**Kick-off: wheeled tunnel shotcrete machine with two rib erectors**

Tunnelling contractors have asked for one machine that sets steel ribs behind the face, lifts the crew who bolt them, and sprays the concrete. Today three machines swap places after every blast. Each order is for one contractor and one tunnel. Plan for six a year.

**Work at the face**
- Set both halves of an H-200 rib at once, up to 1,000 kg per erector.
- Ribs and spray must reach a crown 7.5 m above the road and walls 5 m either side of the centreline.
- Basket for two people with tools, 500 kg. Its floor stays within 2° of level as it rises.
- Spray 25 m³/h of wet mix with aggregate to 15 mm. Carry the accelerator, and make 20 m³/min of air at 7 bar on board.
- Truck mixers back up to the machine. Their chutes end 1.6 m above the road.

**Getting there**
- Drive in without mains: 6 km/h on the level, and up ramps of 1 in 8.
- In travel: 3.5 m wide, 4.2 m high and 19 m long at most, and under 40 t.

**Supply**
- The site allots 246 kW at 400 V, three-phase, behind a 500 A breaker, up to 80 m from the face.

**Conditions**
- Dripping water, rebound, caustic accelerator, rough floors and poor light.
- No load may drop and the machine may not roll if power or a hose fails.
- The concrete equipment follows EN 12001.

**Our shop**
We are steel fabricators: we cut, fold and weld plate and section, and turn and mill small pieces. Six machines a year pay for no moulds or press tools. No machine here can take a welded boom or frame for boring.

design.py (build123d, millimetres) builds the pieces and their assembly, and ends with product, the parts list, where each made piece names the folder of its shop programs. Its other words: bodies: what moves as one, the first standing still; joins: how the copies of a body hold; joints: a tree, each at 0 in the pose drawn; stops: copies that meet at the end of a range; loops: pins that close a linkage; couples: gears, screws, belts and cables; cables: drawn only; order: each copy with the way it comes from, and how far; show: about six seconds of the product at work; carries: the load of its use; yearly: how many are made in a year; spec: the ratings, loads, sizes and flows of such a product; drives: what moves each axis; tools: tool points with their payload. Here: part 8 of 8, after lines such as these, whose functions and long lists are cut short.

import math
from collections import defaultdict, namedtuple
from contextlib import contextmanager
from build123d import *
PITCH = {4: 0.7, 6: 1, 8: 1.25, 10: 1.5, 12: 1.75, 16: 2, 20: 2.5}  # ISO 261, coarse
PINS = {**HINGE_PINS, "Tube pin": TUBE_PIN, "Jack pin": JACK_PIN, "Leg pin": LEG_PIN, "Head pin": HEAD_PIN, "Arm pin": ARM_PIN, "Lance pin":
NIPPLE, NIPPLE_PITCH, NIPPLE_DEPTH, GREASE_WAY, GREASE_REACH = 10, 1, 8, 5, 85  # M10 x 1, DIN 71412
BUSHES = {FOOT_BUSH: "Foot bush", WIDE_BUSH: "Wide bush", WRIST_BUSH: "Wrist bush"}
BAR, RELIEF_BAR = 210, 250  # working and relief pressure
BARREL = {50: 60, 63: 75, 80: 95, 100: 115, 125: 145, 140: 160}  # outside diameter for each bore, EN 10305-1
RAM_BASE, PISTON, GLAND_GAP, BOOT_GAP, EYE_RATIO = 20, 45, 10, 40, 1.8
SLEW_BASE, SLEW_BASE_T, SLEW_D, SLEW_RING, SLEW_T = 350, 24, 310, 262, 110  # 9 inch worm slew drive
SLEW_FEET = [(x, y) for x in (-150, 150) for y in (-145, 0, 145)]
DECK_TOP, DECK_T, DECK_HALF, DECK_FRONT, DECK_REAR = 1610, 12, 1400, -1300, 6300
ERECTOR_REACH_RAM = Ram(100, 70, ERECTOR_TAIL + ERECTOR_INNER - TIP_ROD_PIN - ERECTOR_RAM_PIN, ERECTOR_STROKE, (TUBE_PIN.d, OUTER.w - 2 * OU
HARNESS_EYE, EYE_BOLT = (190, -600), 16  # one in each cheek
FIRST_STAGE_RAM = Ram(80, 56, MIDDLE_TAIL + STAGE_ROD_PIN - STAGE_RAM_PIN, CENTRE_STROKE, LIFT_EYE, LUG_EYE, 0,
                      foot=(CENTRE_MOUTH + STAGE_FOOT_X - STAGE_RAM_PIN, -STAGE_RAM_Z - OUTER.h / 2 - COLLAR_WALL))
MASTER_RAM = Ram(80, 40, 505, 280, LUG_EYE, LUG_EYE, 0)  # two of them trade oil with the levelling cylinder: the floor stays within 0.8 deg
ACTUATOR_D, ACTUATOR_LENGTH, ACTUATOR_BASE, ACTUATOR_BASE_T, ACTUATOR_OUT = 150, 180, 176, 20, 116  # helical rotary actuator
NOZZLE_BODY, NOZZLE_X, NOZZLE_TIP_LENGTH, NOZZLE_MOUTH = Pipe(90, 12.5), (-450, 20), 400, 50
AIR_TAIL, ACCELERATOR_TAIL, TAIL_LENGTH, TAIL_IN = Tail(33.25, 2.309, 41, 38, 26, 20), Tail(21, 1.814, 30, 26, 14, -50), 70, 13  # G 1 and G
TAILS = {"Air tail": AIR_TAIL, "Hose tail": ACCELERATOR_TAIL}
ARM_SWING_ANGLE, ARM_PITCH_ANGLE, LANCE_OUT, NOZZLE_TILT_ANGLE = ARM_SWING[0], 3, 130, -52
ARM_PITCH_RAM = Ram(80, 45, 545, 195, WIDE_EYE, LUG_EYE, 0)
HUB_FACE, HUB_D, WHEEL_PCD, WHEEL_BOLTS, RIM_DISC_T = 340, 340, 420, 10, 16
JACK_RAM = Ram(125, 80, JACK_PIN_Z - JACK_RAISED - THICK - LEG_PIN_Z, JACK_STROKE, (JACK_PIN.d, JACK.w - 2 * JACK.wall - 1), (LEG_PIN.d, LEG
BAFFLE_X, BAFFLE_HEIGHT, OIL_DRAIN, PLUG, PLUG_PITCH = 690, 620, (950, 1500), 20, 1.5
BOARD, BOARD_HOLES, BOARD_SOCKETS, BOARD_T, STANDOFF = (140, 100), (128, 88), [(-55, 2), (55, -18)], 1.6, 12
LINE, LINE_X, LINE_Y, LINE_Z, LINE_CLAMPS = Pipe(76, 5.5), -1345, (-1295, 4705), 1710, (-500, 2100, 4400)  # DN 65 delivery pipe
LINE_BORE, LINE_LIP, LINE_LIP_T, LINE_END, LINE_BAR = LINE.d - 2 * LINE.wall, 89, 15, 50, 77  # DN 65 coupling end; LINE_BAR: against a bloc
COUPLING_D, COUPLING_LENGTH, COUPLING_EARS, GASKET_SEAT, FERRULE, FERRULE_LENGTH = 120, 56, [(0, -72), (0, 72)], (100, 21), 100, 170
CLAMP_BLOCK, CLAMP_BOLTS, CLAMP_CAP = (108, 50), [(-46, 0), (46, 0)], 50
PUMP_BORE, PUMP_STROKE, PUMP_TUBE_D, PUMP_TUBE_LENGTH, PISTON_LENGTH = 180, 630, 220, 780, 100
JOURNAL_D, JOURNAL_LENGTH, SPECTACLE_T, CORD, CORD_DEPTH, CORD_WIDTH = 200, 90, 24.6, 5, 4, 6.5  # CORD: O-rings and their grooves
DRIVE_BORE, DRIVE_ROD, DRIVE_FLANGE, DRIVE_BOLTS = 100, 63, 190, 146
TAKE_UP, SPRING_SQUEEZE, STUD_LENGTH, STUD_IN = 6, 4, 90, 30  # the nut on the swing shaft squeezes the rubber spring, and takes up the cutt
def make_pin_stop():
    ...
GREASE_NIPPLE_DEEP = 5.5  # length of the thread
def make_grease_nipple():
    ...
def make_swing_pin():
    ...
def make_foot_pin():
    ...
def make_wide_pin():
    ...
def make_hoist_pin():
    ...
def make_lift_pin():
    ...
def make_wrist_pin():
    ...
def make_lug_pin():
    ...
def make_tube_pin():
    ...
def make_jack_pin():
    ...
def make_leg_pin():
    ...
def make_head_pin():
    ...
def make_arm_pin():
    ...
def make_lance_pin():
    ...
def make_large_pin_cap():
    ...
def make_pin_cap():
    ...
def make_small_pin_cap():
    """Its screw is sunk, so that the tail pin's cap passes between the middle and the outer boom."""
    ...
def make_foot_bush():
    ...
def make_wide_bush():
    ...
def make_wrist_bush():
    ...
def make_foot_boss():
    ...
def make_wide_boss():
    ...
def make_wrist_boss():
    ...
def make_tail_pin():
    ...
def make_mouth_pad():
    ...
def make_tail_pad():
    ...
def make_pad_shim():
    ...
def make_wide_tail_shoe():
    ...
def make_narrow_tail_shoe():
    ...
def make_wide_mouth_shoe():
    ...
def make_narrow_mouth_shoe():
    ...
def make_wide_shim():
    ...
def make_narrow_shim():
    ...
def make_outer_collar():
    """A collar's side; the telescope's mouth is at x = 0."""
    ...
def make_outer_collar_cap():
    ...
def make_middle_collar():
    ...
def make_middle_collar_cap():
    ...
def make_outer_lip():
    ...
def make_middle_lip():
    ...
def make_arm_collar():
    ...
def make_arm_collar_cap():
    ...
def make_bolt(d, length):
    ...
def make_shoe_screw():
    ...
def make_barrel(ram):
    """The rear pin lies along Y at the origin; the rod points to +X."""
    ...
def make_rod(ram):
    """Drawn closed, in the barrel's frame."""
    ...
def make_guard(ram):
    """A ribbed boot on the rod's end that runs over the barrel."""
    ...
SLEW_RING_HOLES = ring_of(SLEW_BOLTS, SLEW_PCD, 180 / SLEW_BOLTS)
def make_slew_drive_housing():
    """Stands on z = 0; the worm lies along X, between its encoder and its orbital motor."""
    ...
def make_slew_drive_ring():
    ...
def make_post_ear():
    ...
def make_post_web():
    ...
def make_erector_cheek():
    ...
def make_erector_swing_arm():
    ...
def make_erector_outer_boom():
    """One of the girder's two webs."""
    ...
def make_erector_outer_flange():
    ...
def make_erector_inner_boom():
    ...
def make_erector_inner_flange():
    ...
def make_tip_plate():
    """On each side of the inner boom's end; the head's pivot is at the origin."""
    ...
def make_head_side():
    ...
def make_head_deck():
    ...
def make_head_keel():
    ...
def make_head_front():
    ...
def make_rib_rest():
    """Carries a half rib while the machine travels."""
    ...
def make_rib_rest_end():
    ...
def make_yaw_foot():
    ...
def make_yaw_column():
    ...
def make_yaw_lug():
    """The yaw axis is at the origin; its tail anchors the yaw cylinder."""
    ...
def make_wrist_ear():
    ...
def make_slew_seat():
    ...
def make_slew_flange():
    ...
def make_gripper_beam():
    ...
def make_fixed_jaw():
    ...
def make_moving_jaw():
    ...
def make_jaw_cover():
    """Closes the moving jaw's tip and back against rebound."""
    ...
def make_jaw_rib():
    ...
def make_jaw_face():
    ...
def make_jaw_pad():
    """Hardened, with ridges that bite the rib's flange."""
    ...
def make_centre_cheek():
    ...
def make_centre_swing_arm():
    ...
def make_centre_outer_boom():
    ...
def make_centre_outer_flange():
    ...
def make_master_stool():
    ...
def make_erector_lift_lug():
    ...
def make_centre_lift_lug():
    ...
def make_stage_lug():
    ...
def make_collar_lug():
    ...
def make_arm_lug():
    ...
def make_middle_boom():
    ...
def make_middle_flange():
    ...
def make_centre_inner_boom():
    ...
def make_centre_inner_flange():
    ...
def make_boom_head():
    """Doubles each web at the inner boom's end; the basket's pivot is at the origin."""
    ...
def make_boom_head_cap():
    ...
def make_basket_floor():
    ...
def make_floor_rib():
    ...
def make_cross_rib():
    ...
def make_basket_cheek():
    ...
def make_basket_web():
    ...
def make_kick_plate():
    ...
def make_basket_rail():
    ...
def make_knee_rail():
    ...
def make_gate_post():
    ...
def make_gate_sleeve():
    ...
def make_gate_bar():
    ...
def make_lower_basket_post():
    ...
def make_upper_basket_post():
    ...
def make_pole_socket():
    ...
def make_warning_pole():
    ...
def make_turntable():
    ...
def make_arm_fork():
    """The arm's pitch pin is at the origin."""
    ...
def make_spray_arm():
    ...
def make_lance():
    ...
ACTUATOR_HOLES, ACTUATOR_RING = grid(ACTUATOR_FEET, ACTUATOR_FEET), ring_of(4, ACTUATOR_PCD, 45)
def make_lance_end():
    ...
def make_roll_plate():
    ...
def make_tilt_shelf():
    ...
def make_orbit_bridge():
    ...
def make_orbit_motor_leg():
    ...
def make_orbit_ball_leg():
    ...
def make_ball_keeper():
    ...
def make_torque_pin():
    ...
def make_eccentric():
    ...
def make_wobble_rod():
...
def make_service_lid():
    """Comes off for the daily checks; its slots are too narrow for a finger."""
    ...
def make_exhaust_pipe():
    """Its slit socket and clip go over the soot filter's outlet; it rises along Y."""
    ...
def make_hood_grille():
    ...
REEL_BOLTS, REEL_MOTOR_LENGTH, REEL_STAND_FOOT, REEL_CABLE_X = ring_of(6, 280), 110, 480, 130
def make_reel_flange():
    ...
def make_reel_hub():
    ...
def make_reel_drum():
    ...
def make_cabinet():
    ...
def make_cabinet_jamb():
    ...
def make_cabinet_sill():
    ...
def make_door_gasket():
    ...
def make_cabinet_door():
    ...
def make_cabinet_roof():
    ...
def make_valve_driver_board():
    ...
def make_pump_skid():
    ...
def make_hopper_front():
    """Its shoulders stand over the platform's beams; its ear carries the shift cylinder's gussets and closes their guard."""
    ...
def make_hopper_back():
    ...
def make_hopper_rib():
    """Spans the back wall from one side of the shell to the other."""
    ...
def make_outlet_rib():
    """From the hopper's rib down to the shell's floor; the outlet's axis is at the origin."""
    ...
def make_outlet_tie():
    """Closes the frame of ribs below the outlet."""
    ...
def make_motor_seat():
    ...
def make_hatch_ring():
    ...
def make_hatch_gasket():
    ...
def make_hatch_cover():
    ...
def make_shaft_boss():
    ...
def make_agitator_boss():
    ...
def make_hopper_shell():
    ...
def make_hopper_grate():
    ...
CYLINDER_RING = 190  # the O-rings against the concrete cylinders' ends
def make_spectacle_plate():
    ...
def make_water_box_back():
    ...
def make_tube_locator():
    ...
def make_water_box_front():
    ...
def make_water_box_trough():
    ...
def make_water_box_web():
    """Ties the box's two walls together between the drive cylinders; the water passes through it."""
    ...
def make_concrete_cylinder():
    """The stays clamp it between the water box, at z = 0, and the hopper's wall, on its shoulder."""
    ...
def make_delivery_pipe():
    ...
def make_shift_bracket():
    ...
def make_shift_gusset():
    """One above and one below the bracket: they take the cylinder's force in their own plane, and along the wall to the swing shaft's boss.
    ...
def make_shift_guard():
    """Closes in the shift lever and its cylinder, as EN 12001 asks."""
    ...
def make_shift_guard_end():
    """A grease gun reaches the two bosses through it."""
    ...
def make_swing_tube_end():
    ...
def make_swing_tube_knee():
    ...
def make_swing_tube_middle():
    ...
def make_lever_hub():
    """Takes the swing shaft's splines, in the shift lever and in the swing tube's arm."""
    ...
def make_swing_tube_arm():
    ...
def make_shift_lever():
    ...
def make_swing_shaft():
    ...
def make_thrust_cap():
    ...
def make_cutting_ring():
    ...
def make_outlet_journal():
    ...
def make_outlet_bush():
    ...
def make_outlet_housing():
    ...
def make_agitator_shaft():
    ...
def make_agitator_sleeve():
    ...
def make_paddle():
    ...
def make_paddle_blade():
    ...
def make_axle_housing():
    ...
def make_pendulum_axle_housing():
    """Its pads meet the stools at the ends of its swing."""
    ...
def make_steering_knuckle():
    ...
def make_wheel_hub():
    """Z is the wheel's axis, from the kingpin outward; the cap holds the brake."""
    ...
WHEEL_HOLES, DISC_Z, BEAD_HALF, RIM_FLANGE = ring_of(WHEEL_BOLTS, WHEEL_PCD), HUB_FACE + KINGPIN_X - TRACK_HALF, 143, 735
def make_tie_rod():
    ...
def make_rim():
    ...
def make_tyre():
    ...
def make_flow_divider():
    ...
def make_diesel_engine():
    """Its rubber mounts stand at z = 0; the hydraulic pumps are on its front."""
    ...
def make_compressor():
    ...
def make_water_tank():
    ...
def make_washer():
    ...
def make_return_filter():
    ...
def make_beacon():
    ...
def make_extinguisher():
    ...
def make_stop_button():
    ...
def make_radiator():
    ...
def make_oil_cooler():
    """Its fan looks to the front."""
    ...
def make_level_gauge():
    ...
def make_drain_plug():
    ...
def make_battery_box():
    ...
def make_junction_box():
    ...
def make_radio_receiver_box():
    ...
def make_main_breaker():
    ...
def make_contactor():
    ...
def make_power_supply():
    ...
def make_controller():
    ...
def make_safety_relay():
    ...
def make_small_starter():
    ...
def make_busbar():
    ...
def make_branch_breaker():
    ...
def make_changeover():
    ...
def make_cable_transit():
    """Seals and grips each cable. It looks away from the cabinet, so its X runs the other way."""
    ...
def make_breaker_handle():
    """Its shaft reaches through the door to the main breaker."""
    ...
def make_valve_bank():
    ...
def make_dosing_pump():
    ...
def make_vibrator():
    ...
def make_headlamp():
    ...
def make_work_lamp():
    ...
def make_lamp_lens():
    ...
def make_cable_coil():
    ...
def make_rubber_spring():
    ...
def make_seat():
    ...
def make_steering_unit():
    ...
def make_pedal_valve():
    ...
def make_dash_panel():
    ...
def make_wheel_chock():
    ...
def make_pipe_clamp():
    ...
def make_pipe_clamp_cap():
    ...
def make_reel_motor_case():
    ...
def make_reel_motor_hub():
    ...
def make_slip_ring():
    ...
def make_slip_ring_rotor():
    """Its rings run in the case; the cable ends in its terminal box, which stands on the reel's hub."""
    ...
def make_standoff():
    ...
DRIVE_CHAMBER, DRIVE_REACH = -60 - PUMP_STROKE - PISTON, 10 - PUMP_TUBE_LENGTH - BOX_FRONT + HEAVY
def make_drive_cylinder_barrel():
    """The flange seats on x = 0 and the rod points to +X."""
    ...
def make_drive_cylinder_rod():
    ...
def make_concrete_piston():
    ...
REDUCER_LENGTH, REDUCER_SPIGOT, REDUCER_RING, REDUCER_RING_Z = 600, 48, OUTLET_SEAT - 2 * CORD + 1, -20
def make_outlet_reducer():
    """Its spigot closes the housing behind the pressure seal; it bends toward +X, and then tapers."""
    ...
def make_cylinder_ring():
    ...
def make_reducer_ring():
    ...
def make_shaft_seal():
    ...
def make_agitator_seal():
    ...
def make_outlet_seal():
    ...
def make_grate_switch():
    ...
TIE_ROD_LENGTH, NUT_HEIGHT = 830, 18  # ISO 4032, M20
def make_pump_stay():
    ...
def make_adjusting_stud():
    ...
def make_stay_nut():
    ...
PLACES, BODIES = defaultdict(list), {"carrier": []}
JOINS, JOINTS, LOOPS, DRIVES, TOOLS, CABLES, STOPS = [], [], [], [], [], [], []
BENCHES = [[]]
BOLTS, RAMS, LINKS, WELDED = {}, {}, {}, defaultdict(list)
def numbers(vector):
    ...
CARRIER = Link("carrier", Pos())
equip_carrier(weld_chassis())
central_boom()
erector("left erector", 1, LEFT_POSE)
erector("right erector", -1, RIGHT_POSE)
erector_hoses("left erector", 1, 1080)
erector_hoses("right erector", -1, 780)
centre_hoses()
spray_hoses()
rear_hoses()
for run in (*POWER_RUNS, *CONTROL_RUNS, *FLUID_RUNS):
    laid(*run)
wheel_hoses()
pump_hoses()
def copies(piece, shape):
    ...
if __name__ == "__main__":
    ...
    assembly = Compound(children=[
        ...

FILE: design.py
        *copies("Step panel", make_step_panel()),  # Step panel
        *copies("Battery box", make_battery_box()),  # Battery box
        *copies("Flow divider", make_flow_divider()),  # Flow divider
        *copies("Axle housing", make_axle_housing()),  # Axle housing
        *copies("Steering knuckle", make_steering_knuckle()),  # Steering knuckle
        *copies("Wheel hub", make_wheel_hub()),  # Wheel hub
        *copies("Tie rod", make_tie_rod()),  # Tie rod
        *copies("Steering cylinder barrel", make_barrel(RAMS["Steering cylinder"])),  # Steering cylinder barrel
        *copies("Steering cylinder rod", make_rod(RAMS["Steering cylinder"])),  # Steering cylinder rod
        *copies("Rim", make_rim()),  # Rim
        *copies("Tyre", make_tyre()),  # Tyre
        *copies("Bolt M20x45", make_bolt(20, 45)),  # Bolt M20x45
        *copies("Pendulum axle housing", make_pendulum_axle_housing()),  # Pendulum axle housing
        *copies("Foot pin", make_foot_pin()),  # Foot pin
        *copies("Pin stop", make_pin_stop()),  # Pin stop
        *copies("Grease nipple", make_grease_nipple()),  # Grease nipple
        *copies("Large pin cap", make_large_pin_cap()),  # Large pin cap
        *copies("Jack foot", make_jack_foot()),  # Jack foot
        *copies("Jack leg", make_jack_leg()),  # Jack leg
        *copies("Pad shim", make_pad_shim()),  # Pad shim
        *copies("Tail pad", make_tail_pad()),  # Tail pad
        *copies("Jack cylinder barrel", make_barrel(RAMS["Jack cylinder"])),  # Jack cylinder barrel
        *copies("Jack cylinder rod", make_rod(RAMS["Jack cylinder"])),  # Jack cylinder rod
        *copies("Leg pin", make_leg_pin()),  # Leg pin
        *copies("Pin cap", make_pin_cap()),  # Pin cap
        *copies("Jack pin", make_jack_pin()),  # Jack pin
        *copies("Valve bank", make_valve_bank()),  # Valve bank
        *copies("Bolt M12x20", make_bolt(12, 20)),  # Bolt M12x20
        *copies("Washer", make_washer()),  # Washer
        *copies("Pedal valve", make_pedal_valve()),  # Pedal valve
        *copies("Bolt M8x12", make_bolt(8, 12)),  # Bolt M8x12
        *copies("Dash panel", make_dash_panel()),  # Dash panel
        *copies("Seat", make_seat()),  # Seat
        *copies("Steering unit", make_steering_unit()),  # Steering unit
        *copies("Diesel engine", make_diesel_engine()),  # Diesel engine
        *copies("Radiator", make_radiator()),  # Radiator
        *copies("Oil cooler", make_oil_cooler()),  # Oil cooler
        *copies("Engine hood", make_engine_hood()),  # Engine hood
        *copies("Hood grille", make_hood_grille()),  # Hood grille
        *copies("Service lid", make_service_lid()),  # Service lid
        *copies("Exhaust pipe", make_exhaust_pipe()),  # Exhaust pipe
        *copies("Compressor", make_compressor()),  # Compressor
        *copies("Oil tank base", make_oil_tank_base()),  # Oil tank base
        *copies("Suction stub", make_suction_stub()),  # Suction stub
        *copies("Oil tank baffle", make_oil_tank_baffle()),  # Oil tank baffle
        *copies("Oil tank shell", make_oil_tank_shell()),  # Oil tank shell
        *copies("Oil tank end", make_oil_tank_end()),  # Oil tank end
        *copies("Hatch ring", make_hatch_ring()),  # Hatch ring
        *copies("Hatch gasket", make_hatch_gasket()),  # Hatch gasket
        *copies("Hatch cover", make_hatch_cover()),  # Hatch cover
        *copies("Level gauge", make_level_gauge()),  # Level gauge
        *copies("Drain plug", make_drain_plug()),  # Drain plug
        *copies("Return filter", make_return_filter()),  # Return filter
        *copies("Beacon", make_beacon()),  # Beacon
        *copies("Accelerator tank", make_accelerator_tank()),  # Accelerator tank
        *copies("Tank strap", make_tank_strap()),  # Tank strap
        *copies("Strap pad", make_strap_pad()),  # Strap pad
        *copies("Tank stop", make_tank_stop()),  # Tank stop
        *copies("Duct bush", make_duct_bush()),  # Duct bush
        *copies("Reel motor case", make_reel_motor_case()),  # Reel motor case
        *copies("Reel motor hub", make_reel_motor_hub()),  # Reel motor hub
        *copies("Bolt M16x40", make_bolt(16, 40)),  # Bolt M16x40
        *copies("Reel drum", make_reel_drum()),  # Reel drum
        *copies("Reel hub", make_reel_hub()),  # Reel hub
        *copies("Reel flange", make_reel_flange()),  # Reel flange
        *copies("Cable coil", make_cable_coil()),  # Cable coil
        *copies("Slip ring", make_slip_ring()),  # Slip ring
        *copies("Slip ring rotor", make_slip_ring_rotor()),  # Slip ring rotor
        *copies("Cabinet base", make_cabinet_base()),  # Cabinet base
        *copies("Cabinet", make_cabinet()),  # Cabinet
        *copies("Cabinet jamb", make_cabinet_jamb()),  # Cabinet jamb
        *copies("Cabinet sill", make_cabinet_sill()),  # Cabinet sill
        *copies("Cabinet roof", make_cabinet_roof()),  # Cabinet roof
        *copies("Busbar", make_busbar()),  # Busbar
        *copies("Main breaker", make_main_breaker()),  # Main breaker
        *copies("Branch breaker", make_branch_breaker()),  # Branch breaker
        *copies("Contactor", make_contactor()),  # Contactor
        *copies("Small starter", make_small_starter()),  # Small starter
        *copies("Power supply", make_power_supply()),  # Power supply
        *copies("Changeover", make_changeover()),  # Changeover
        *copies("Controller", make_controller()),  # Controller
        *copies("Safety relay", make_safety_relay()),  # Safety relay
        *copies("Standoff", make_standoff()),  # Standoff
        *copies("Valve driver board", make_valve_driver_board()),  # Valve driver board
        *copies("Bolt M4x8", make_bolt(4, 8)),  # Bolt M4x8
        *copies("Cable transit", make_cable_transit()),  # Cable transit
        *copies("Door gasket", make_door_gasket()),  # Door gasket
        *copies("Cabinet door", make_cabinet_door()),  # Cabinet door
        *copies("Stop button", make_stop_button()),  # Stop button
        *copies("Breaker handle", make_breaker_handle()),  # Breaker handle
        *copies("Pipe clamp", make_pipe_clamp()),  # Pipe clamp
        *copies("Delivery pipe", make_delivery_pipe()),  # Delivery pipe
        *copies("Line collar", make_line_collar()),  # Line collar
        *copies("Pipe clamp cap", make_pipe_clamp_cap()),  # Pipe clamp cap
        *copies("Bolt M8x65", make_bolt(8, 65)),  # Bolt M8x65
        *copies("Coupling gasket", make_coupling_gasket()),  # Coupling gasket
        *copies("Hose end", make_hose_end()),  # Hose end
        *copies("Hose coupling", make_hose_coupling()),  # Hose coupling
        *copies("Coupling cap", make_coupling_cap()),  # Coupling cap
        *copies("Bolt M12x35", make_bolt(12, 35)),  # Bolt M12x35
        *copies("Dosing pump", make_dosing_pump()),  # Dosing pump
        *copies("Water tank", make_water_tank()),  # Water tank
        *copies("Pump skid", make_pump_skid()),  # Pump skid
        *copies("Hopper front", make_hopper_front()),  # Hopper front
        *copies("Hopper shell", make_hopper_shell()),  # Hopper shell
        *copies("Hopper back", make_hopper_back()),  # Hopper back
        *copies("Outlet rib", make_outlet_rib()),  # Outlet rib
        *copies("Outlet tie", make_outlet_tie()),  # Outlet tie
        *copies("Hopper rib", make_hopper_rib()),  # Hopper rib
        *copies("Motor seat", make_motor_seat()),  # Motor seat
        *copies("Shaft boss", make_shaft_boss()),  # Shaft boss
        *copies("Agitator boss", make_agitator_boss()),  # Agitator boss
        *copies("Shift bracket", make_shift_bracket()),  # Shift bracket
        *copies("Shift gusset", make_shift_gusset()),  # Shift gusset
        *copies("Shift guard", make_shift_guard()),  # Shift guard
        *copies("Shift guard end", make_shift_guard_end()),  # Shift guard end
        *copies("Arm lug", make_arm_lug()),  # Arm lug
        *copies("Foot bush", make_foot_bush()),  # Foot bush
        *copies("Shaft seal", make_shaft_seal()),  # Shaft seal
        *copies("Wrist bush", make_wrist_bush()),  # Wrist bush
        *copies("Agitator seal", make_agitator_seal()),  # Agitator seal
        *copies("Spectacle plate", make_spectacle_plate()),  # Spectacle plate
        *copies("Cylinder ring", make_cylinder_ring()),  # Cylinder ring
        *copies("Water box trough", make_water_box_trough()),  # Water box trough
        *copies("Water box web", make_water_box_web()),  # Water box web
        *copies("Water box front", make_water_box_front()),  # Water box front
        *copies("Water box back", make_water_box_back()),  # Water box back
        *copies("Tube locator", make_tube_locator()),  # Tube locator
        *copies("Drive cylinder barrel", make_drive_cylinder_barrel()),  # Drive cylinder barrel
        *copies("Drive cylinder rod", make_drive_cylinder_rod()),  # Drive cylinder rod
        *copies("Concrete piston", make_concrete_piston()),  # Concrete piston
        *copies("Bolt M20x60", make_bolt(20, 60)),  # Bolt M20x60
        *copies("Concrete cylinder", make_concrete_cylinder()),  # Concrete cylinder
        *copies("Pump stay", make_pump_stay()),  # Pump stay
        *copies("Stay nut", make_stay_nut()),  # Stay nut
        *copies("Swing tube end", make_swing_tube_end()),  # Swing tube end
        *copies("Swing tube arm", make_swing_tube_arm()),  # Swing tube arm
        *copies("Lever hub", make_lever_hub()),  # Lever hub
        *copies("Swing tube middle", make_swing_tube_middle()),  # Swing tube middle
        *copies("Swing tube knee", make_swing_tube_knee()),  # Swing tube knee
        *copies("Outlet journal", make_outlet_journal()),  # Outlet journal
        *copies("Rubber spring", make_rubber_spring()),  # Rubber spring
        *copies("Cutting ring", make_cutting_ring()),  # Cutting ring
        *copies("Swing shaft", make_swing_shaft()),  # Swing shaft
        *copies("Adjusting stud", make_adjusting_stud()),  # Adjusting stud
        *copies("Thrust cap", make_thrust_cap()),  # Thrust cap
        *copies("Shift lever", make_shift_lever()),  # Shift lever
        *copies("Shift cylinder barrel", make_barrel(RAMS["Shift cylinder"])),  # Shift cylinder barrel
        *copies("Shift cylinder rod", make_rod(RAMS["Shift cylinder"])),  # Shift cylinder rod
        *copies("Lug pin", make_lug_pin()),  # Lug pin
        *copies("Outlet housing", make_outlet_housing()),  # Outlet housing
        *copies("Outlet bush", make_outlet_bush()),  # Outlet bush
        *copies("Outlet seal", make_outlet_seal()),  # Outlet seal
        *copies("Outlet reducer", make_outlet_reducer()),  # Outlet reducer
        *copies("Reducer ring", make_reducer_ring()),  # Reducer ring
        *copies("Bolt M12x60", make_bolt(12, 60)),  # Bolt M12x60
        *copies("Agitator sleeve", make_agitator_sleeve()),  # Agitator sleeve
        *copies("Paddle", make_paddle()),  # Paddle
        *copies("Paddle blade", make_paddle_blade()),  # Paddle blade
        *copies("Agitator shaft", make_agitator_shaft()),  # Agitator shaft
        *copies("Bolt M12x80", make_bolt(12, 80)),  # Bolt M12x80
        *copies("Orbital motor case", make_orbital_motor_case()),  # Orbital motor case
        *copies("Orbital motor shaft", make_orbital_motor_shaft()),  # Orbital motor shaft
        *copies("Set screw", make_set_screw()),  # Set screw
        *copies("Grate switch", make_grate_switch()),  # Grate switch
        *copies("Bolt M6x16", make_bolt(6, 16)),  # Bolt M6x16
        *copies("Hopper grate", make_hopper_grate()),  # Hopper grate
        *copies("Vibrator", make_vibrator()),  # Vibrator
        *copies("Bolt M16x30", make_bolt(16, 30)),  # Bolt M16x30
        *copies("Hoop plug", make_hoop_plug()),  # Hoop plug
        *copies("Lead bush", make_lead_bush()),  # Lead bush
        *copies("Extinguisher", make_extinguisher()),  # Extinguisher
        *copies("Wheel chock", make_wheel_chock()),  # Wheel chock
        *copies("Headlamp", make_headlamp()),  # Headlamp
        *copies("Lamp lens", make_lamp_lens()),  # Lamp lens
        *copies("Work lamp", make_work_lamp()),  # Work lamp
        *copies("Radio receiver box", make_radio_receiver_box()),  # Radio receiver box
        *copies("Junction box", make_junction_box()),  # Junction box
        *copies("Post web", make_post_web()),  # Post web
        *copies("Post ear", make_post_ear()),  # Post ear
        *copies("Centre cheek", make_centre_cheek()),  # Centre cheek
        *copies("Centre swing arm", make_centre_swing_arm()),  # Centre swing arm
        *copies("Master stool", make_master_stool()),  # Master stool
        *copies("Swing pin", make_swing_pin()),  # Swing pin
        *copies("Centre swing cylinder barrel", make_barrel(RAMS["Centre swing cylinder"])),  # Centre swing cylinder barrel
        *copies("Centre swing cylinder rod", make_rod(RAMS["Centre swing cylinder"])),  # Centre swing cylinder rod
        *copies("Centre swing cylinder boot", make_guard(RAMS["Centre swing cylinder"])),  # Centre swing cylinder boot
        *copies("Lift pin", make_lift_pin()),  # Lift pin
        *copies("Centre outer flange", make_centre_outer_flange()),  # Centre outer flange
        *copies("Centre outer boom", make_centre_outer_boom()),  # Centre outer boom
        *copies("Foot boss", make_foot_boss()),  # Foot boss
        *copies("Outer collar cap", make_outer_collar_cap()),  # Outer collar cap
        *copies("Outer collar", make_outer_collar()),  # Outer collar
        *copies("Outer lip", make_outer_lip()),  # Outer lip
        *copies("Centre lift lug", make_centre_lift_lug()),  # Centre lift lug
        *copies("Stage lug", make_stage_lug()),  # Stage lug
        *copies("Middle flange", make_middle_flange()),  # Middle flange
        *copies("Middle boom", make_middle_boom()),  # Middle boom
        *copies("Middle collar cap", make_middle_collar_cap()),  # Middle collar cap
        *copies("Middle collar", make_middle_collar()),  # Middle collar
        *copies("Middle lip", make_middle_lip()),  # Middle lip
        *copies("Collar lug", make_collar_lug()),  # Collar lug
        *copies("Wide shim", make_wide_shim()),  # Wide shim
        *copies("Wide tail shoe", make_wide_tail_shoe()),  # Wide tail shoe
        *copies("Shoe screw", make_shoe_screw()),  # Shoe screw
        *copies("Centre inner flange", make_centre_inner_flange()),  # Centre inner flange
        *copies("Centre inner boom", make_centre_inner_boom()),  # Centre inner boom
        *copies("Boom head cap", make_boom_head_cap()),  # Boom head cap
        *copies("Boom head", make_boom_head()),  # Boom head
        *copies("Wrist boss", make_wrist_boss()),  # Wrist boss
        *copies("Narrow shim", make_narrow_shim()),  # Narrow shim
        *copies("Narrow tail shoe", make_narrow_tail_shoe()),  # Narrow tail shoe
        *copies("Second stage cylinder barrel", make_barrel(RAMS["Second stage cylinder"])),  # Second stage cylinder barrel
        *copies("Second stage cylinder rod", make_rod(RAMS["Second stage cylinder"])),  # Second stage cylinder rod
        *copies("Head pin", make_head_pin()),  # Head pin
        *copies("Small pin cap", make_small_pin_cap()),  # Small pin cap
        *copies("Tail pin", make_tail_pin()),  # Tail pin
        *copies("Narrow mouth shoe", make_narrow_mouth_shoe()),  # Narrow mouth shoe
        *copies("Bolt M10x35", make_bolt(10, 35)),  # Bolt M10x35
        *copies("Mouth pad", make_mouth_pad()),  # Mouth pad
        *copies("Bolt M10x30", make_bolt(10, 30)),  # Bolt M10x30
        *copies("Wide mouth shoe", make_wide_mouth_shoe()),  # Wide mouth shoe
        *copies("First stage cylinder barrel", make_barrel(RAMS["First stage cylinder"])),  # First stage cylinder barrel
        *copies("First stage cylinder rod", make_rod(RAMS["First stage cylinder"])),  # First stage cylinder rod
        *copies("Centre lift cylinder barrel", make_barrel(RAMS["Centre lift cylinder"])),  # Centre lift cylinder barrel
        *copies("Centre lift cylinder rod", make_rod(RAMS["Centre lift cylinder"])),  # Centre lift cylinder rod
        *copies("Centre lift cylinder boot", make_guard(RAMS["Centre lift cylinder"])),  # Centre lift cylinder boot
        *copies("Wide pin", make_wide_pin()),  # Wide pin
        *copies("Hoist pin", make_hoist_pin()),  # Hoist pin
        *copies("Master cylinder barrel", make_barrel(RAMS["Master cylinder"])),  # Master cylinder barrel
        *copies("Master cylinder rod", make_rod(RAMS["Master cylinder"])),  # Master cylinder rod
        *copies("Basket floor", make_basket_floor()),  # Basket floor
        *copies("Cross rib", make_cross_rib()),  # Cross rib
        *copies("Floor rib", make_floor_rib()),  # Floor rib
        *copies("Basket web", make_basket_web()),  # Basket web
        *copies("Basket cheek", make_basket_cheek()),  # Basket cheek
        *copies("Lower basket post", make_lower_basket_post()),  # Lower basket post
        *copies("Kick plate", make_kick_plate()),  # Kick plate
        *copies("Basket rail", make_basket_rail()),  # Basket rail
        *copies("Knee rail", make_knee_rail()),  # Knee rail
        *copies("Gate post", make_gate_post()),  # Gate post
        *copies("Gate bar", make_gate_bar()),  # Gate bar
        *copies("Gate sleeve", make_gate_sleeve()),  # Gate sleeve
        *copies("Upper basket post", make_upper_basket_post()),  # Upper basket post
        *copies("Pole socket", make_pole_socket()),  # Pole socket
        *copies("Warning pole", make_warning_pole()),  # Warning pole
        *copies("Pole plug", make_pole_plug()),  # Pole plug
        *copies("Wrist pin", make_wrist_pin()),  # Wrist pin
        *copies("Levelling cylinder barrel", make_barrel(RAMS["Levelling cylinder"])),  # Levelling cylinder barrel
        *copies("Levelling cylinder rod", make_rod(RAMS["Levelling cylinder"])),  # Levelling cylinder rod
        *copies("Head valve bank", make_head_valve_bank()),  # Head valve bank
        *copies("Basket controls", make_basket_controls()),  # Basket controls
        *copies("Harness eye", make_harness_eye()),  # Harness eye
        *copies("Slew drive housing", make_slew_drive_housing()),  # Slew drive housing
        *copies("Slew drive ring", make_slew_drive_ring()),  # Slew drive ring
        *copies("Turntable", make_turntable()),  # Turntable

        *copies("Arm fork", make_arm_fork()),  # Arm fork
        *copies("Spray arm", make_spray_arm()),  # Spray arm
        *copies("Wide boss", make_wide_boss()),  # Wide boss
        *copies("Arm collar cap", make_arm_collar_cap()),  # Arm collar cap
        *copies("Arm collar", make_arm_collar()),  # Arm collar
        *copies("Wide bush", make_wide_bush()),  # Wide bush
        *copies("Lance", make_lance()),  # Lance
        *copies("Lance end", make_lance_end()),  # Lance end
        *copies("Rotary actuator case", make_rotary_actuator_case()),  # Rotary actuator case
        *copies("Rotary actuator shaft", make_rotary_actuator_shaft()),  # Rotary actuator shaft
        *copies("Lance cylinder barrel", make_barrel(RAMS["Lance cylinder"])),  # Lance cylinder barrel
        *copies("Lance cylinder rod", make_rod(RAMS["Lance cylinder"])),  # Lance cylinder rod
        *copies("Lance pin", make_lance_pin()),  # Lance pin
        *copies("Arm pin", make_arm_pin()),  # Arm pin
        *copies("Arm pitch cylinder barrel", make_barrel(RAMS["Arm pitch cylinder"])),  # Arm pitch cylinder barrel
        *copies("Arm pitch cylinder rod", make_rod(RAMS["Arm pitch cylinder"])),  # Arm pitch cylinder rod
        *copies("Roll plate", make_roll_plate()),  # Roll plate
        *copies("Tilt shelf", make_tilt_shelf()),  # Tilt shelf
        *copies("Orbit bridge", make_orbit_bridge()),  # Orbit bridge
        *copies("Orbit motor leg", make_orbit_motor_leg()),  # Orbit motor leg
        *copies("Orbit ball leg", make_orbit_ball_leg()),  # Orbit ball leg
        *copies("Ball seat", make_ball_seat()),  # Ball seat
        *copies("Ball", make_ball()),  # Ball
        *copies("Ball keeper", make_ball_keeper()),  # Ball keeper
        *copies("Bolt M6x8", make_bolt(6, 8)),  # Bolt M6x8
        *copies("Wobble rod", make_wobble_rod()),  # Wobble rod
        *copies("Nozzle hanger", make_nozzle_hanger()),  # Nozzle hanger
        *copies("Torque pin", make_torque_pin()),  # Torque pin
        *copies("Nozzle holder", make_nozzle_holder()),  # Nozzle holder
        *copies("Eccentric", make_eccentric()),  # Eccentric
        *copies("Nozzle body", make_nozzle_body()),  # Nozzle body
        *copies("Air ring", make_air_ring()),  # Air ring
        *copies("Hose tail", make_hose_tail()),  # Hose tail
        *copies("Air tail", make_air_tail()),  # Air tail
        *copies("Nozzle tip", make_nozzle_tip()),  # Nozzle tip
        *copies("Erector cheek", make_erector_cheek()),  # Erector cheek
        *copies("Erector swing arm", make_erector_swing_arm()),  # Erector swing arm
        *copies("Erector swing cylinder barrel", make_barrel(RAMS["Erector swing cylinder"])),  # Erector swing cylinder barrel
        *copies("Erector swing cylinder rod", make_rod(RAMS["Erector swing cylinder"])),  # Erector swing cylinder rod
        *copies("Erector swing cylinder boot", make_guard(RAMS["Erector swing cylinder"])),  # Erector swing cylinder boot
        *copies("Erector outer flange", make_erector_outer_flange()),  # Erector outer flange
        *copies("Erector outer boom", make_erector_outer_boom()),  # Erector outer boom
        *copies("Erector lift lug", make_erector_lift_lug()),  # Erector lift lug
        *copies("Erector inner flange", make_erector_inner_flange()),  # Erector inner flange
        *copies("Erector inner boom", make_erector_inner_boom()),  # Erector inner boom
        *copies("Tip plate", make_tip_plate()),  # Tip plate
        *copies("Erector reach cylinder barrel", make_barrel(RAMS["Erector reach cylinder"])),  # Erector reach cylinder barrel
        *copies("Erector reach cylinder rod", make_rod(RAMS["Erector reach cylinder"])),  # Erector reach cylinder rod
        *copies("Tube pin", make_tube_pin()),  # Tube pin
        *copies("Erector lift cylinder barrel", make_barrel(RAMS["Erector lift cylinder"])),  # Erector lift cylinder barrel
        *copies("Erector lift cylinder rod", make_rod(RAMS["Erector lift cylinder"])),  # Erector lift cylinder rod
        *copies("Erector lift cylinder boot", make_guard(RAMS["Erector lift cylinder"])),  # Erector lift cylinder boot
        *copies("Head deck", make_head_deck()),  # Head deck
        *copies("Head side", make_head_side()),  # Head side
        *copies("Head keel", make_head_keel()),  # Head keel
        *copies("Head front", make_head_front()),  # Head front
        *copies("Rib rest", make_rib_rest()),  # Rib rest
        *copies("Rib rest end", make_rib_rest_end()),  # Rib rest end
        *copies("Yaw foot", make_yaw_foot()),  # Yaw foot
        *copies("Yaw lug", make_yaw_lug()),  # Yaw lug
        *copies("Yaw column", make_yaw_column()),  # Yaw column
        *copies("Pitch cylinder barrel", make_barrel(RAMS["Pitch cylinder"])),  # Pitch cylinder barrel
        *copies("Pitch cylinder rod", make_rod(RAMS["Pitch cylinder"])),  # Pitch cylinder rod
        *copies("Hand valve bank", make_hand_valve_bank()),  # Hand valve bank
        *copies("Slew seat", make_slew_seat()),  # Slew seat
        *copies("Wrist ear", make_wrist_ear()),  # Wrist ear
        *copies("Yaw cylinder barrel", make_barrel(RAMS["Yaw cylinder"])),  # Yaw cylinder barrel
        *copies("Yaw cylinder rod", make_rod(RAMS["Yaw cylinder"])),  # Yaw cylinder rod
        *copies("Slew flange", make_slew_flange()),  # Slew flange
        *copies("Gripper beam", make_gripper_beam()),  # Gripper beam
        *copies("Fixed jaw", make_fixed_jaw()),  # Fixed jaw
        *copies("Jaw face", make_jaw_face()),  # Jaw face
        *copies("Jaw pad", make_jaw_pad()),  # Jaw pad
        *copies("Moving jaw", make_moving_jaw()),  # Moving jaw
        *copies("Jaw cover", make_jaw_cover()),  # Jaw cover
        *copies("Jaw rib", make_jaw_rib()),  # Jaw rib
        *copies("Jaw cylinder barrel", make_barrel(RAMS["Jaw cylinder"])),  # Jaw cylinder barrel
        *copies("Jaw cylinder rod", make_rod(RAMS["Jaw cylinder"])),  # Jaw cylinder rod
        *copies("Jaw cylinder boot", make_guard(RAMS["Jaw cylinder"])),  # Jaw cylinder boot
    ])


# ================================================================ materials and bought units
PAINT, DARK, BLACK, GREEN, RED = "#d9decd paint", "#232a30 paint", "black paint", "#12965a plastic", "#c8283c paint"
STEEL, BRONZE, PIN_STEEL = "structural steel S355", "phosphor bronze", "alloy steel 42CrMo4"
SHOES = [f"{size} {end} shoe" for size in ("Wide", "Narrow") for end in ("tail", "mouth")]
OTHERWISE = {  # every other made piece is S355, painted off-white
    **dict.fromkeys([*PINS, "Swing shaft"], (PIN_STEEL, "zinc steel")),
    **dict.fromkeys([*BUSHES.values(), *SHOES, "Mouth pad", "Tail pad", "Outlet bush"], (BRONZE, "bronze")),
    **dict.fromkeys(["Erector inner boom", "Erector inner flange", "Middle boom", "Middle flange", "Centre inner boom", "Centre inner flange", "Lance", "Jack leg"], (STEEL, DARK)),
    **dict.fromkeys(["Pad shim", "Wide shim", "Narrow shim"], ("stainless steel 304", "stainless steel")),
    **dict.fromkeys(["Nozzle body", "Air ring", "Delivery pipe", "Line collar"], (STEEL, "#7c3434 paint")),
    **dict.fromkeys(["Jaw pad", "Cutting ring"], (PIN_STEEL, "blackened steel")),
    **dict.fromkeys(["Concrete cylinder", "Outlet journal"], (STEEL, "chrome")),
    "Agitator shaft": ("steel C45", "steel"), "Eccentric": ("steel C45", "zinc steel"),
    "Spectacle plate": ("wear steel 450 HB", "blackened steel"), "Warning pole": (STEEL, RED), **dict.fromkeys(["Tank strap", "Tank stop"], (STEEL, "#0d7546 paint")),
    "Valve driver board": ("FR4", "green plastic")}


def bought(name, kg, finish=PAINT, material="steel", threads=()):
    return {"bought": name, "material": material, "finish": finish, "grams": round(kg * 1000), **({"threads": list(threads)} if threads else {})}


def tapped(points, d, z0, z1, plane=Plane.XY, male=False, pitch=None):
    return [{"male": male, "d": d, "pitch": pitch or PITCH[d], "from": numbers(plane.from_local_coords((x, y, z0))), "to": numbers(plane.from_local_coords((x, y, z1)))} for x, y in points]


SWITCHED = {JACK_RAM: " and pressure switch 24 V", ARM_PITCH_RAM: " and stroke sensor 24 V", **dict.fromkeys((ERECTOR_REACH_RAM, FIRST_STAGE_RAM), " and end switch 24 V")}


def ram_entries(kind, ram):
    name = AXLE if kind == "Steering cylinder" else f"hydraulic cylinder {ram.bore}/{ram.rod} x {ram.stroke}, {BAR} bar, with {'relief' if ram is MASTER_RAM else 'over-centre'} valve{SWITCHED.get(ram, '')}"
    kg = 7.85e-6 * math.pi / 4
    entries = {f"{kind} barrel": bought(name, kg * ((BARREL[ram.bore] ** 2 - ram.bore ** 2) * ram.closed + ram.bore ** 2 * 150)),
               f"{kind} rod": bought(name, kg * (ram.rod ** 2 * ram.closed + ram.bore ** 2 * PISTON), "chrome", "steel, hard chromed")}
    if ram.guard:
        entries[f"{kind} boot"] = bought(name, ram.guard / 300, "#0f4634 plastic", "HDPE")
    return entries


AXLE = "steering axle 32 t with two hydraulic two-speed wheel motors 3500/1750 cm3, 350 bar, spring brakes and steering cylinder"
SLEW, ACTUATOR = "hydraulic slew actuator 9 inch: orbital motor 160 cm3, worm gear 61:1 and multiturn encoder 24 V", "helical hydraulic rotary actuator 1190 N m, 360 degrees, with holding valve"
MOTOR, REEL_MOTOR, WHEEL = "hydraulic orbital motor 160 cm3, SAE A flange, 25 mm keyed shaft", "hydraulic wheel motor 630 cm3 with brake", "wheel: industrial tyre 16.00-25 36 ply, 16 t at 10 km/h, on rim 11.25/2.0"
COLLECTOR = "slip ring 4 x 630 A and pilot, with a terminal box and drive pins on its rotor"
DRIVE_RAM, BALL = f"hydraulic cylinder {DRIVE_BORE}/{DRIVE_ROD} x {PUMP_STROKE}, front flange, a port at each end, with end switches", "spherical plain bearing GE 20"
BOUGHT = {
    **{piece: {"bought": f"ISO4017 M{d}x{length}"} for piece, (d, length) in BOLTS.items()},
    **{piece: entry for kind, ram in RAMS.items() for piece, entry in ram_entries(kind, ram).items()},
    "Grease nipple": bought("grease nipple M10x1, DIN 71412 A, straight", 0.006, "zinc steel", "zinc steel", tapped([(0, 0)], NIPPLE, -GREASE_NIPPLE_DEEP, 0, male=True, pitch=NIPPLE_PITCH)),
    "Shoe screw": {"bought": "ISO10642 M10x25"}, "Set screw": {"bought": "ISO4026 M8x20"}, "Pump stay": {"bought": f"ROD M20x{TIE_ROD_LENGTH}"}, "Stay nut": {"bought": "ISO4032 M20"},
    "Adjusting stud": {"bought": f"ROD M20x{STUD_LENGTH}"},
    "Slew drive housing": bought(SLEW, 40, PAINT, "cast iron", tapped(SLEW_FEET, 16, 0, SLEW_BASE_T)),
    "Slew drive ring": bought(SLEW, 20, threads=tapped(SLEW_RING_HOLES, 16, SLEW_T, SLEW_T - 30)),
    "Rotary actuator case": bought(ACTUATOR, 15, threads=tapped(ACTUATOR_HOLES, 12, 0, ACTUATOR_BASE_T)),
    "Rotary actuator shaft": bought(ACTUATOR, 6, threads=tapped(ACTUATOR_RING, 12, ACTUATOR_LENGTH, ACTUATOR_LENGTH - 26)),
    "Orbital motor case": bought(MOTOR, 5.8, PAINT, "cast iron"), "Orbital motor shaft": bought(MOTOR, 0.6, "steel"),
    "Ball seat": bought(BALL, 0.04, "steel"), "Ball": bought(BALL, 0.03, "steel"),
    "Nozzle tip": bought("shotcrete nozzle tip DN 65/50, polyurethane", 0.9, "#7c3434 plastic", "polyurethane"),
    "Hose coupling": bought("two-bolt pipe clip coupling DN 65, 120 bar, tapped half", 1.4, BLACK, threads=tapped(COUPLING_EARS, 12, COUPLING_GAP, COUPLING_EAR)),
    "Coupling cap": bought("two-bolt pipe clip coupling DN 65, 120 bar, plain half", 1.4, BLACK), "Coupling gasket": bought("coupling gasket DN 65", 0.04, "black rubber", "rubber NBR"),
    "Hose end": bought("swaged end of a concrete hose DN 65, 85 bar", 2.4, "zinc steel"), "Pipe clamp cap": bought("pipe clip DN 65, cap", 0.9),
    "Pipe clamp": bought("pipe clip DN 65 on a foot", 2, threads=tapped(CLAMP_BOLTS, 8, LINE_Z - DECK_TOP - COUPLING_GAP, LINE_Z - DECK_TOP - 20)),
    "Cylinder ring": {"bought": f"ORING {CYLINDER_RING}x{CORD}"}, "Reducer ring": {"bought": f"ORING {REDUCER_RING}x{CORD}"},
    "Shaft seal": bought("rotary shaft seal 80 x 120 x 13, polyurethane", 0.09, "orange plastic", "TPU"), "Agitator seal": bought("rotary shaft seal 50 x 85 x 10, polyurethane", 0.04, "orange plastic", "TPU"),
    "Outlet seal": bought("U-cup pressure seal 200 x 225 x 19, polyurethane, 100 bar", 0.15, "orange plastic", "TPU"), "Hatch gasket": bought("flat gasket DN 200, 4 thick", 0.2, "black rubber", "rubber NBR"),
    "Grate switch": bought("inductive safety switch 24 V, two channels", 0.2, "yellow plastic", "PC"),
    "Hoop plug": bought("rubber plug for pipe 40 x 3", 0.02, "white plastic", "rubber EPDM"), "Pole plug": bought("rubber plug for pipe 30 x 2", 0.01, "#c8283c plastic", "rubber EPDM"),
    "Lead bush": bought("grommet 16 x 11, for walls to 15", 0.003, "black rubber", "rubber EPDM"), "Duct bush": bought("grommet for a duct 100 x 100, bore 72", 0.1, "black rubber", "rubber EPDM"),
    **{piece: bought(name, kg, "zinc steel", threads=tapped([(0, 0)], tail.thread, 0, -TAIL_IN, male=True, pitch=tail.pitch))
       for (piece, tail), name, kg in zip(TAILS.items(), ("hose tail G 1 for a DN 38 hose", "hose tail G 1/2"), (0.45, 0.2))},
    "Head valve bank": bought("proportional valve bank, 8 sections, 24 V, with CAN node and inclinometer", 24, "#77777f paint"), "Hand valve bank": bought("proportional valve bank, 4 sections, 24 V, in a steel guard", 38),
    "Basket controls": bought("joystick box with stop button, three-position enabling switch, key switch and 5 degree tilt switch, 24 V", 4, material="aluminium"),
    "Harness eye": bought("eye bolt DIN 580 M16", 0.3, "zinc steel", threads=tapped([(0, 0)], EYE_BOLT, 0, -27, male=True)),
    "Axle housing": bought(AXLE, 620, BLACK, "cast steel"), "Pendulum axle housing": bought(AXLE, 610, BLACK, "cast steel"),
    "Steering knuckle": bought(AXLE, 150, BLACK), "Tie rod": bought(AXLE, 14, BLACK), "Wheel hub": bought(AXLE, 190, BLACK, threads=tapped(WHEEL_HOLES, 20, HUB_FACE, HUB_FACE - 30)),
    "Rim": bought(WHEEL, 135, BLACK), "Tyre": bought(WHEEL, 250, "black rubber", "rubber NR"),
    "Flow divider": bought("four-way flow divider with brake release valve, 350 bar", 70, BLACK, "cast iron"),
    "Diesel engine": bought("tunnel diesel, 6 cylinders, 7 l, 130 kW, with soot filter, alternator 24 V, stop valve, travel pump and boom pump, on four mounts of 450 N/mm", 820, "#55606a paint", "cast iron"),
    "Radiator": bought("water and oil cooler", 70, BLACK, "aluminium"), "Compressor": bought("screw compressor 400 V 75 kW, 11.5 m3/min at 0.7 MPa", 1980),
    "Power pack": bought("hydraulic power pack: motor 400 V 45 kW, piston pump 210 bar with adjustable power limiter", 420, "#55606a paint", "cast iron"),
    "Fuel tank": bought("fuel tank 140 l", 45, BLACK), "Battery box": bought("battery box, 2 x 12 V 180 Ah, with isolator and fuses", 120, BLACK),
    "Valve bank": bought("proportional valve bank, 8 sections, 24 V, with hand levers", 62, BLACK),
    "Return filter": bought("return filter with filler and breather", 6, BLACK, "aluminium"), "Beacon": bought("beacon 24 V 10 W", 0.8, "orange plastic", "PC"),
    "Washer": bought("pressure washer 400 V 2.2 kW, 30 l/min at 2 MPa", 79, "#77777f paint"), "Water tank": bought("water tank 255 l", 18, "white plastic", "HDPE"),
    "Dosing pump": bought("peristaltic dosing pump 400 V 1.5 kW, 1 to 21 l/min", 130, "#3a4046 paint", "cast iron"),
    "Accelerator tank": bought("horizontal polyethylene tank 1000 l with vented cap", 42, GREEN, "HDPE"),
    "Strap pad": bought("self-adhesive rubber strip 60 x 8", 0.2, "black rubber", "rubber EPDM"), "Exhaust pipe": bought("exhaust tail pipe 100 with band clip, stainless", 5.5, "stainless steel", "stainless steel"),
    "Reel motor case": bought(REEL_MOTOR, 42, material="cast iron", threads=tapped(REEL_BOLTS, 16, 0, 24)),
    "Reel motor hub": bought(REEL_MOTOR, 24, threads=tapped(REEL_BOLTS, 16, REEL_MOTOR_LENGTH, REEL_MOTOR_LENGTH - 30)),
    "Cable coil": bought("trailing cable 3 x 240 + 120 mm2, 540 A, 100 m, with pilot core and thermal trip", 1100, "black rubber", "rubber CR"),
    "Slip ring": bought(COLLECTOR, 14), "Slip ring rotor": bought(COLLECTOR, 12),
    "Main breaker": bought("earth-leakage circuit breaker 400 V 500 A", 9, "grey plastic", "PC"), "Contactor": bought("motor starter 400 V 150 A with its own breaker and phase-sequence trip, coil 24 V", 5, "grey plastic", "PC"),
    "Busbar": bought("covered busbar 400 V 630 A, 3 poles and earth", 12, "grey plastic", "PC"), "Branch breaker": bought("circuit breaker 400 V 16 A, 3 poles", 0.4, "grey plastic", "PC"),
    "Changeover": bought("fused diode changeover and charger, 24 V 40 A", 0.8, "aluminium", "aluminium"), "Breaker handle": bought("door-interlocked rotary handle, IP 65", 0.9, "red plastic", "PA6"),
    "Cable transit": bought("cable transit frame with rubber grommets and gasket, IP 65", 6, "black plastic", "PA6"), "Door gasket": bought("flat door gasket, 4 thick", 0.7, "black rubber", "rubber EPDM"),
    "Oil cooler": bought("oil cooler 30 kW with guarded fan 400 V 1.1 kW", 60, BLACK, "aluminium"), "Level gauge": bought("oil level gauge 254 with thermometer", 0.3, BLACK, "aluminium"),
    "Drain plug": bought("magnetic drain plug DIN 910 M20x1.5 with sealing ring", 0.06, "zinc steel", threads=tapped([(0, 0)], PLUG, 0, -14, male=True, pitch=PLUG_PITCH)),
    "Pedal valve": bought("hydraulic pedal valve", 4, BLACK, "cast iron"), "Dash panel": bought("dash panel 24 V: key, parking brake switch and display", 1, BLACK, "aluminium"),
    "Power supply": bought("power supply 400 V to 24 V 40 A", 3.3, "aluminium", "aluminium"), "Controller": bought("programmable controller 24 V with CAN valve outputs", 1.2, "grey plastic", "PC"),
    "Small starter": bought("motor starter 400 V 9 A with its own breaker, coil 24 V", 0.6, "grey plastic", "PC"),
    "Safety relay": bought("configurable two-channel safety relay 24 V, with separate outputs for stop and enabling", 0.3, "yellow plastic", "PC"), "Stop button": bought("emergency stop station, 2 NC", 0.25, "red plastic", "PC"),
    "Standoff": bought("hexagon standoff M4 x 12, male and female", 0.004, "brass", "brass", tapped([(0, 0)], 4, 0, -6, male=True) + tapped([(0, 0)], 4, STANDOFF, STANDOFF - 8)),
    "Drive cylinder barrel": bought(DRIVE_RAM, 30), "Drive cylinder rod": bought(DRIVE_RAM, 29, "chrome", "steel, hard chromed", tapped([(0, 0)], 20, DRIVE_REACH, DRIVE_REACH - 40, Plane.YZ)),
    "Concrete piston": bought("concrete pump piston 180, polyurethane on a steel core", 6, "orange plastic", "polyurethane"),
    "Rubber spring": bought("rubber thrust ring for a 180 swing tube", 0.3, "black rubber", "rubber NR"), "Outlet reducer": bought("concrete pump outlet bend 90 degrees with reducer, DN 170 to DN 65, 120 bar", 58, "#7c3434 paint"),
    "Vibrator": bought("vibrator motor 24 V 200 W", 9, "orange paint", "aluminium"), "Seat": bought("driver's seat", 18, GREEN),
    "Steering unit": bought("hydrostatic steering unit with column and wheel", 11, BLACK), "Extinguisher": bought("fire extinguisher 4 kg in its holder", 7, RED),
    "Wheel chock": bought("wheel chock", 6, "#e8b020 plastic", "HDPE"), "Headlamp": bought("headlamp 24 V 70 W in its guard", 5, BLACK, "aluminium"),
    "Work lamp": bought("work lamp 24 V 100 W", 4, BLACK, "aluminium"), "Lamp lens": bought("lamp lens 130", 0.6, "white plastic", "glass"),
    "Radio receiver box": bought("remote control receiver and terminals in a steel box, 24 V", 14), "Junction box": bought("steel junction box for lamps and jack valves", 12, "#e6e6e0 paint")}
PIECES = {piece: BOUGHT.get(piece) or dict(zip(("material", "finish"), OTHERWISE.get(piece, (STEEL, PAINT))), folder=piece.lower().replace(" ", "_")) for piece in PLACES}

SHOW = [
    {"move": {"arm swing": -ARM_SWING_ANGLE, "left erector jaw": 8, "right erector jaw": 8}, "seconds": 1.8},
    {"move": {"boom swing": 6, "boom lift": 14, "boom first stage": 300, "boom second stage": 1000, "arm pitch": 15, "arm slide": 900, "nozzle roll": 90, "nozzle tilt": -35}, "seconds": 2},
    {"move": {"left erector swing": -6, "left erector lift": 26, "left erector reach": 600, "left erector pitch": -16, "left erector yaw": 20, "left erector roll": 40,
              "right erector swing": -10, "right erector lift": 28, "right erector reach": 1300, "right erector roll": -40, "nozzle roll": 170, "nozzle orbit": 720}, "seconds": 2.2}]

product = {
    "name": "Tunnel shotcrete machine with two rib erectors",
    "yearly": 6,
    "pieces": PIECES, "bodies": BODIES, "joins": JOINS, "joints": JOINTS, "loops": LOOPS, "stops": STOPS, "drives": DRIVES, "tools": TOOLS,
    "couples": [{"follows": "basket levelling", "drive": "boom lift", "ratio": -1, "cable": True}],  # through the master cylinders' line
    # 400 V, 3 phases, 453 A: 240 mm2 trailing cable (540 A; it is paid out for work, and a thermal trip in the coil opens the breaker), slip ring,
    #   500 A earth-leakage breaker, busbar. Starters with their own breakers feed the two 45 kW packs (85 A, 25 mm2) and the two 75 kW compressors
    #   (135 A, 50 mm2). A 16 A breaker guards the 2.5 mm2 leads of the dosing pump (3.5 A), the washer (4.7 A), the cooler's fan (2.5 A) and the
    #   24 V supply (2 A). Each cable carries its earth core. The large starters trip on a wrong phase sequence, so that no pump or compressor runs backward.
    #   The right pack's power limiter is set to 18 kW at the pump's shaft, which keeps the whole machine within 246 kW.
    # 24 V, 40 A: from the supply or, through the changeover, from the batteries and the diesel's alternator. The controller feeds the beacon (0.4 A),
    #   the dash (0.5 A), the junction box with both headlamps (6 A), the radio receiver with both work lamps (8.5 A), the vibrator (8.5 A) and, with
    #   the CAN bus, the valve banks (1 A a coil). The driver board switches the four coils of the concrete pump's cylinders (0.8 A each); its harness
    #   brings the cylinders' end switches back. Each slew drive's encoder (0.1 A) reports through its head's valve bank: the controller ends the
    #   slews' ranges, and frees the arm's pitch only once the arm has swung clear of the basket. With the inclinometer in the central head's bank it
    #   stops the lift at 25 degrees while the arm is stowed, and the swing at -160 while the boom is higher. The other axes end at their cylinders' stops.
    #   The stroke sensor (0.1 A) in the arm's pitch cylinder reports through the same bank: while the arm is raised over 3 degrees, it swings back to -75 only.
    #   Each jack's pressure switch, and the end switches of the erectors' reach and the boom's first stage, report through the nearest valve bank or bundle:
    #   these three telescopes run out only while both front jacks bear, the front jacks rise only once the three are in, and no jack may bear in travel.
    # Starting, 24 V, 500 A: two 70 mm2 cables lead from the batteries and their isolator to the diesel's starter.
    # Stop circuit, 24 V, two channels: buttons on the cabinet, the canopy (two), the dosing bay, the hopper and the basket, and the grate's switch,
    #   open the safety relay, which drops the starters' coils, the valves' supply and the diesel's stop valve. The over-centre valves then hold every
    #   boom, and the wheels' spring brakes close. The basket's tilt switch stops the lift at 5 degrees.
    # Enabling, 24 V, two channels: unless the switch in the basket is held, the safety relay's second output drops the supply of the booms' valves, and
    #   of these only. The key's contacts bridge the switch for the empty basket; the key comes out only when it is turned back. Its four cores run
    #   beside the stop circuit's, in the same leads and bundle (0.75 mm2 a core).
    # Oil, 210 bar: three stubs in the tank's floor feed the left pack (the pump's valves), the right pack (the booms' valves) and the diesel's pumps
    #   (both, and the steering); it returns through cooler and filter. A twin hose leads to each cylinder and motor; a bundle carries pressure, return,
    #   24 V, bus and stop circuit to the valve bank on each boom's head. The master cylinders' twin hose levels the basket; its valve only trims.
    #   The pump's valves feed the two drive cylinders' bases in turn; the rocking oil between their rod sides gives each its suction stroke.
    # Travel, 350 bar: the travel pedal strokes the diesel's pump, whose loop the flow divider shares among four wheel motors. The brake pedal and the
    #   dash's parking switch work the divider's valve, which holds the spring brakes open.
    # Concrete (DN 65), air (0.7 MPa) and accelerator meet in the nozzle's air ring.
    "cables": CABLES, "order": BENCHES[0], "show": SHOW,
    "carries": [{"on": ["Basket floor-1"], "newtons": 5000}, {"on": ["Gripper beam-1"], "newtons": 10000}, {"on": ["Gripper beam-2"], "newtons": 10000}],
    "spec": {"grams": 35_000_000, "volts": 400, "watts": 246_000,
             "loads": [{"in": copy, "bar": LINE_BAR} for copy in ("Delivery pipe-1", "Nozzle body-1", "Concrete cylinder-1", "Swing tube middle-1")],
             "flows": [{"of": "concrete", "bar": 7, "in": numbers(LINKS["jet"].point(NOZZLE_X[0] + 10, 0, 0)), "out": numbers(LINKS["jet"].point(JET_MOUTH - 10, 0, 0)), "bore": NOZZLE_MOUTH}]},
}
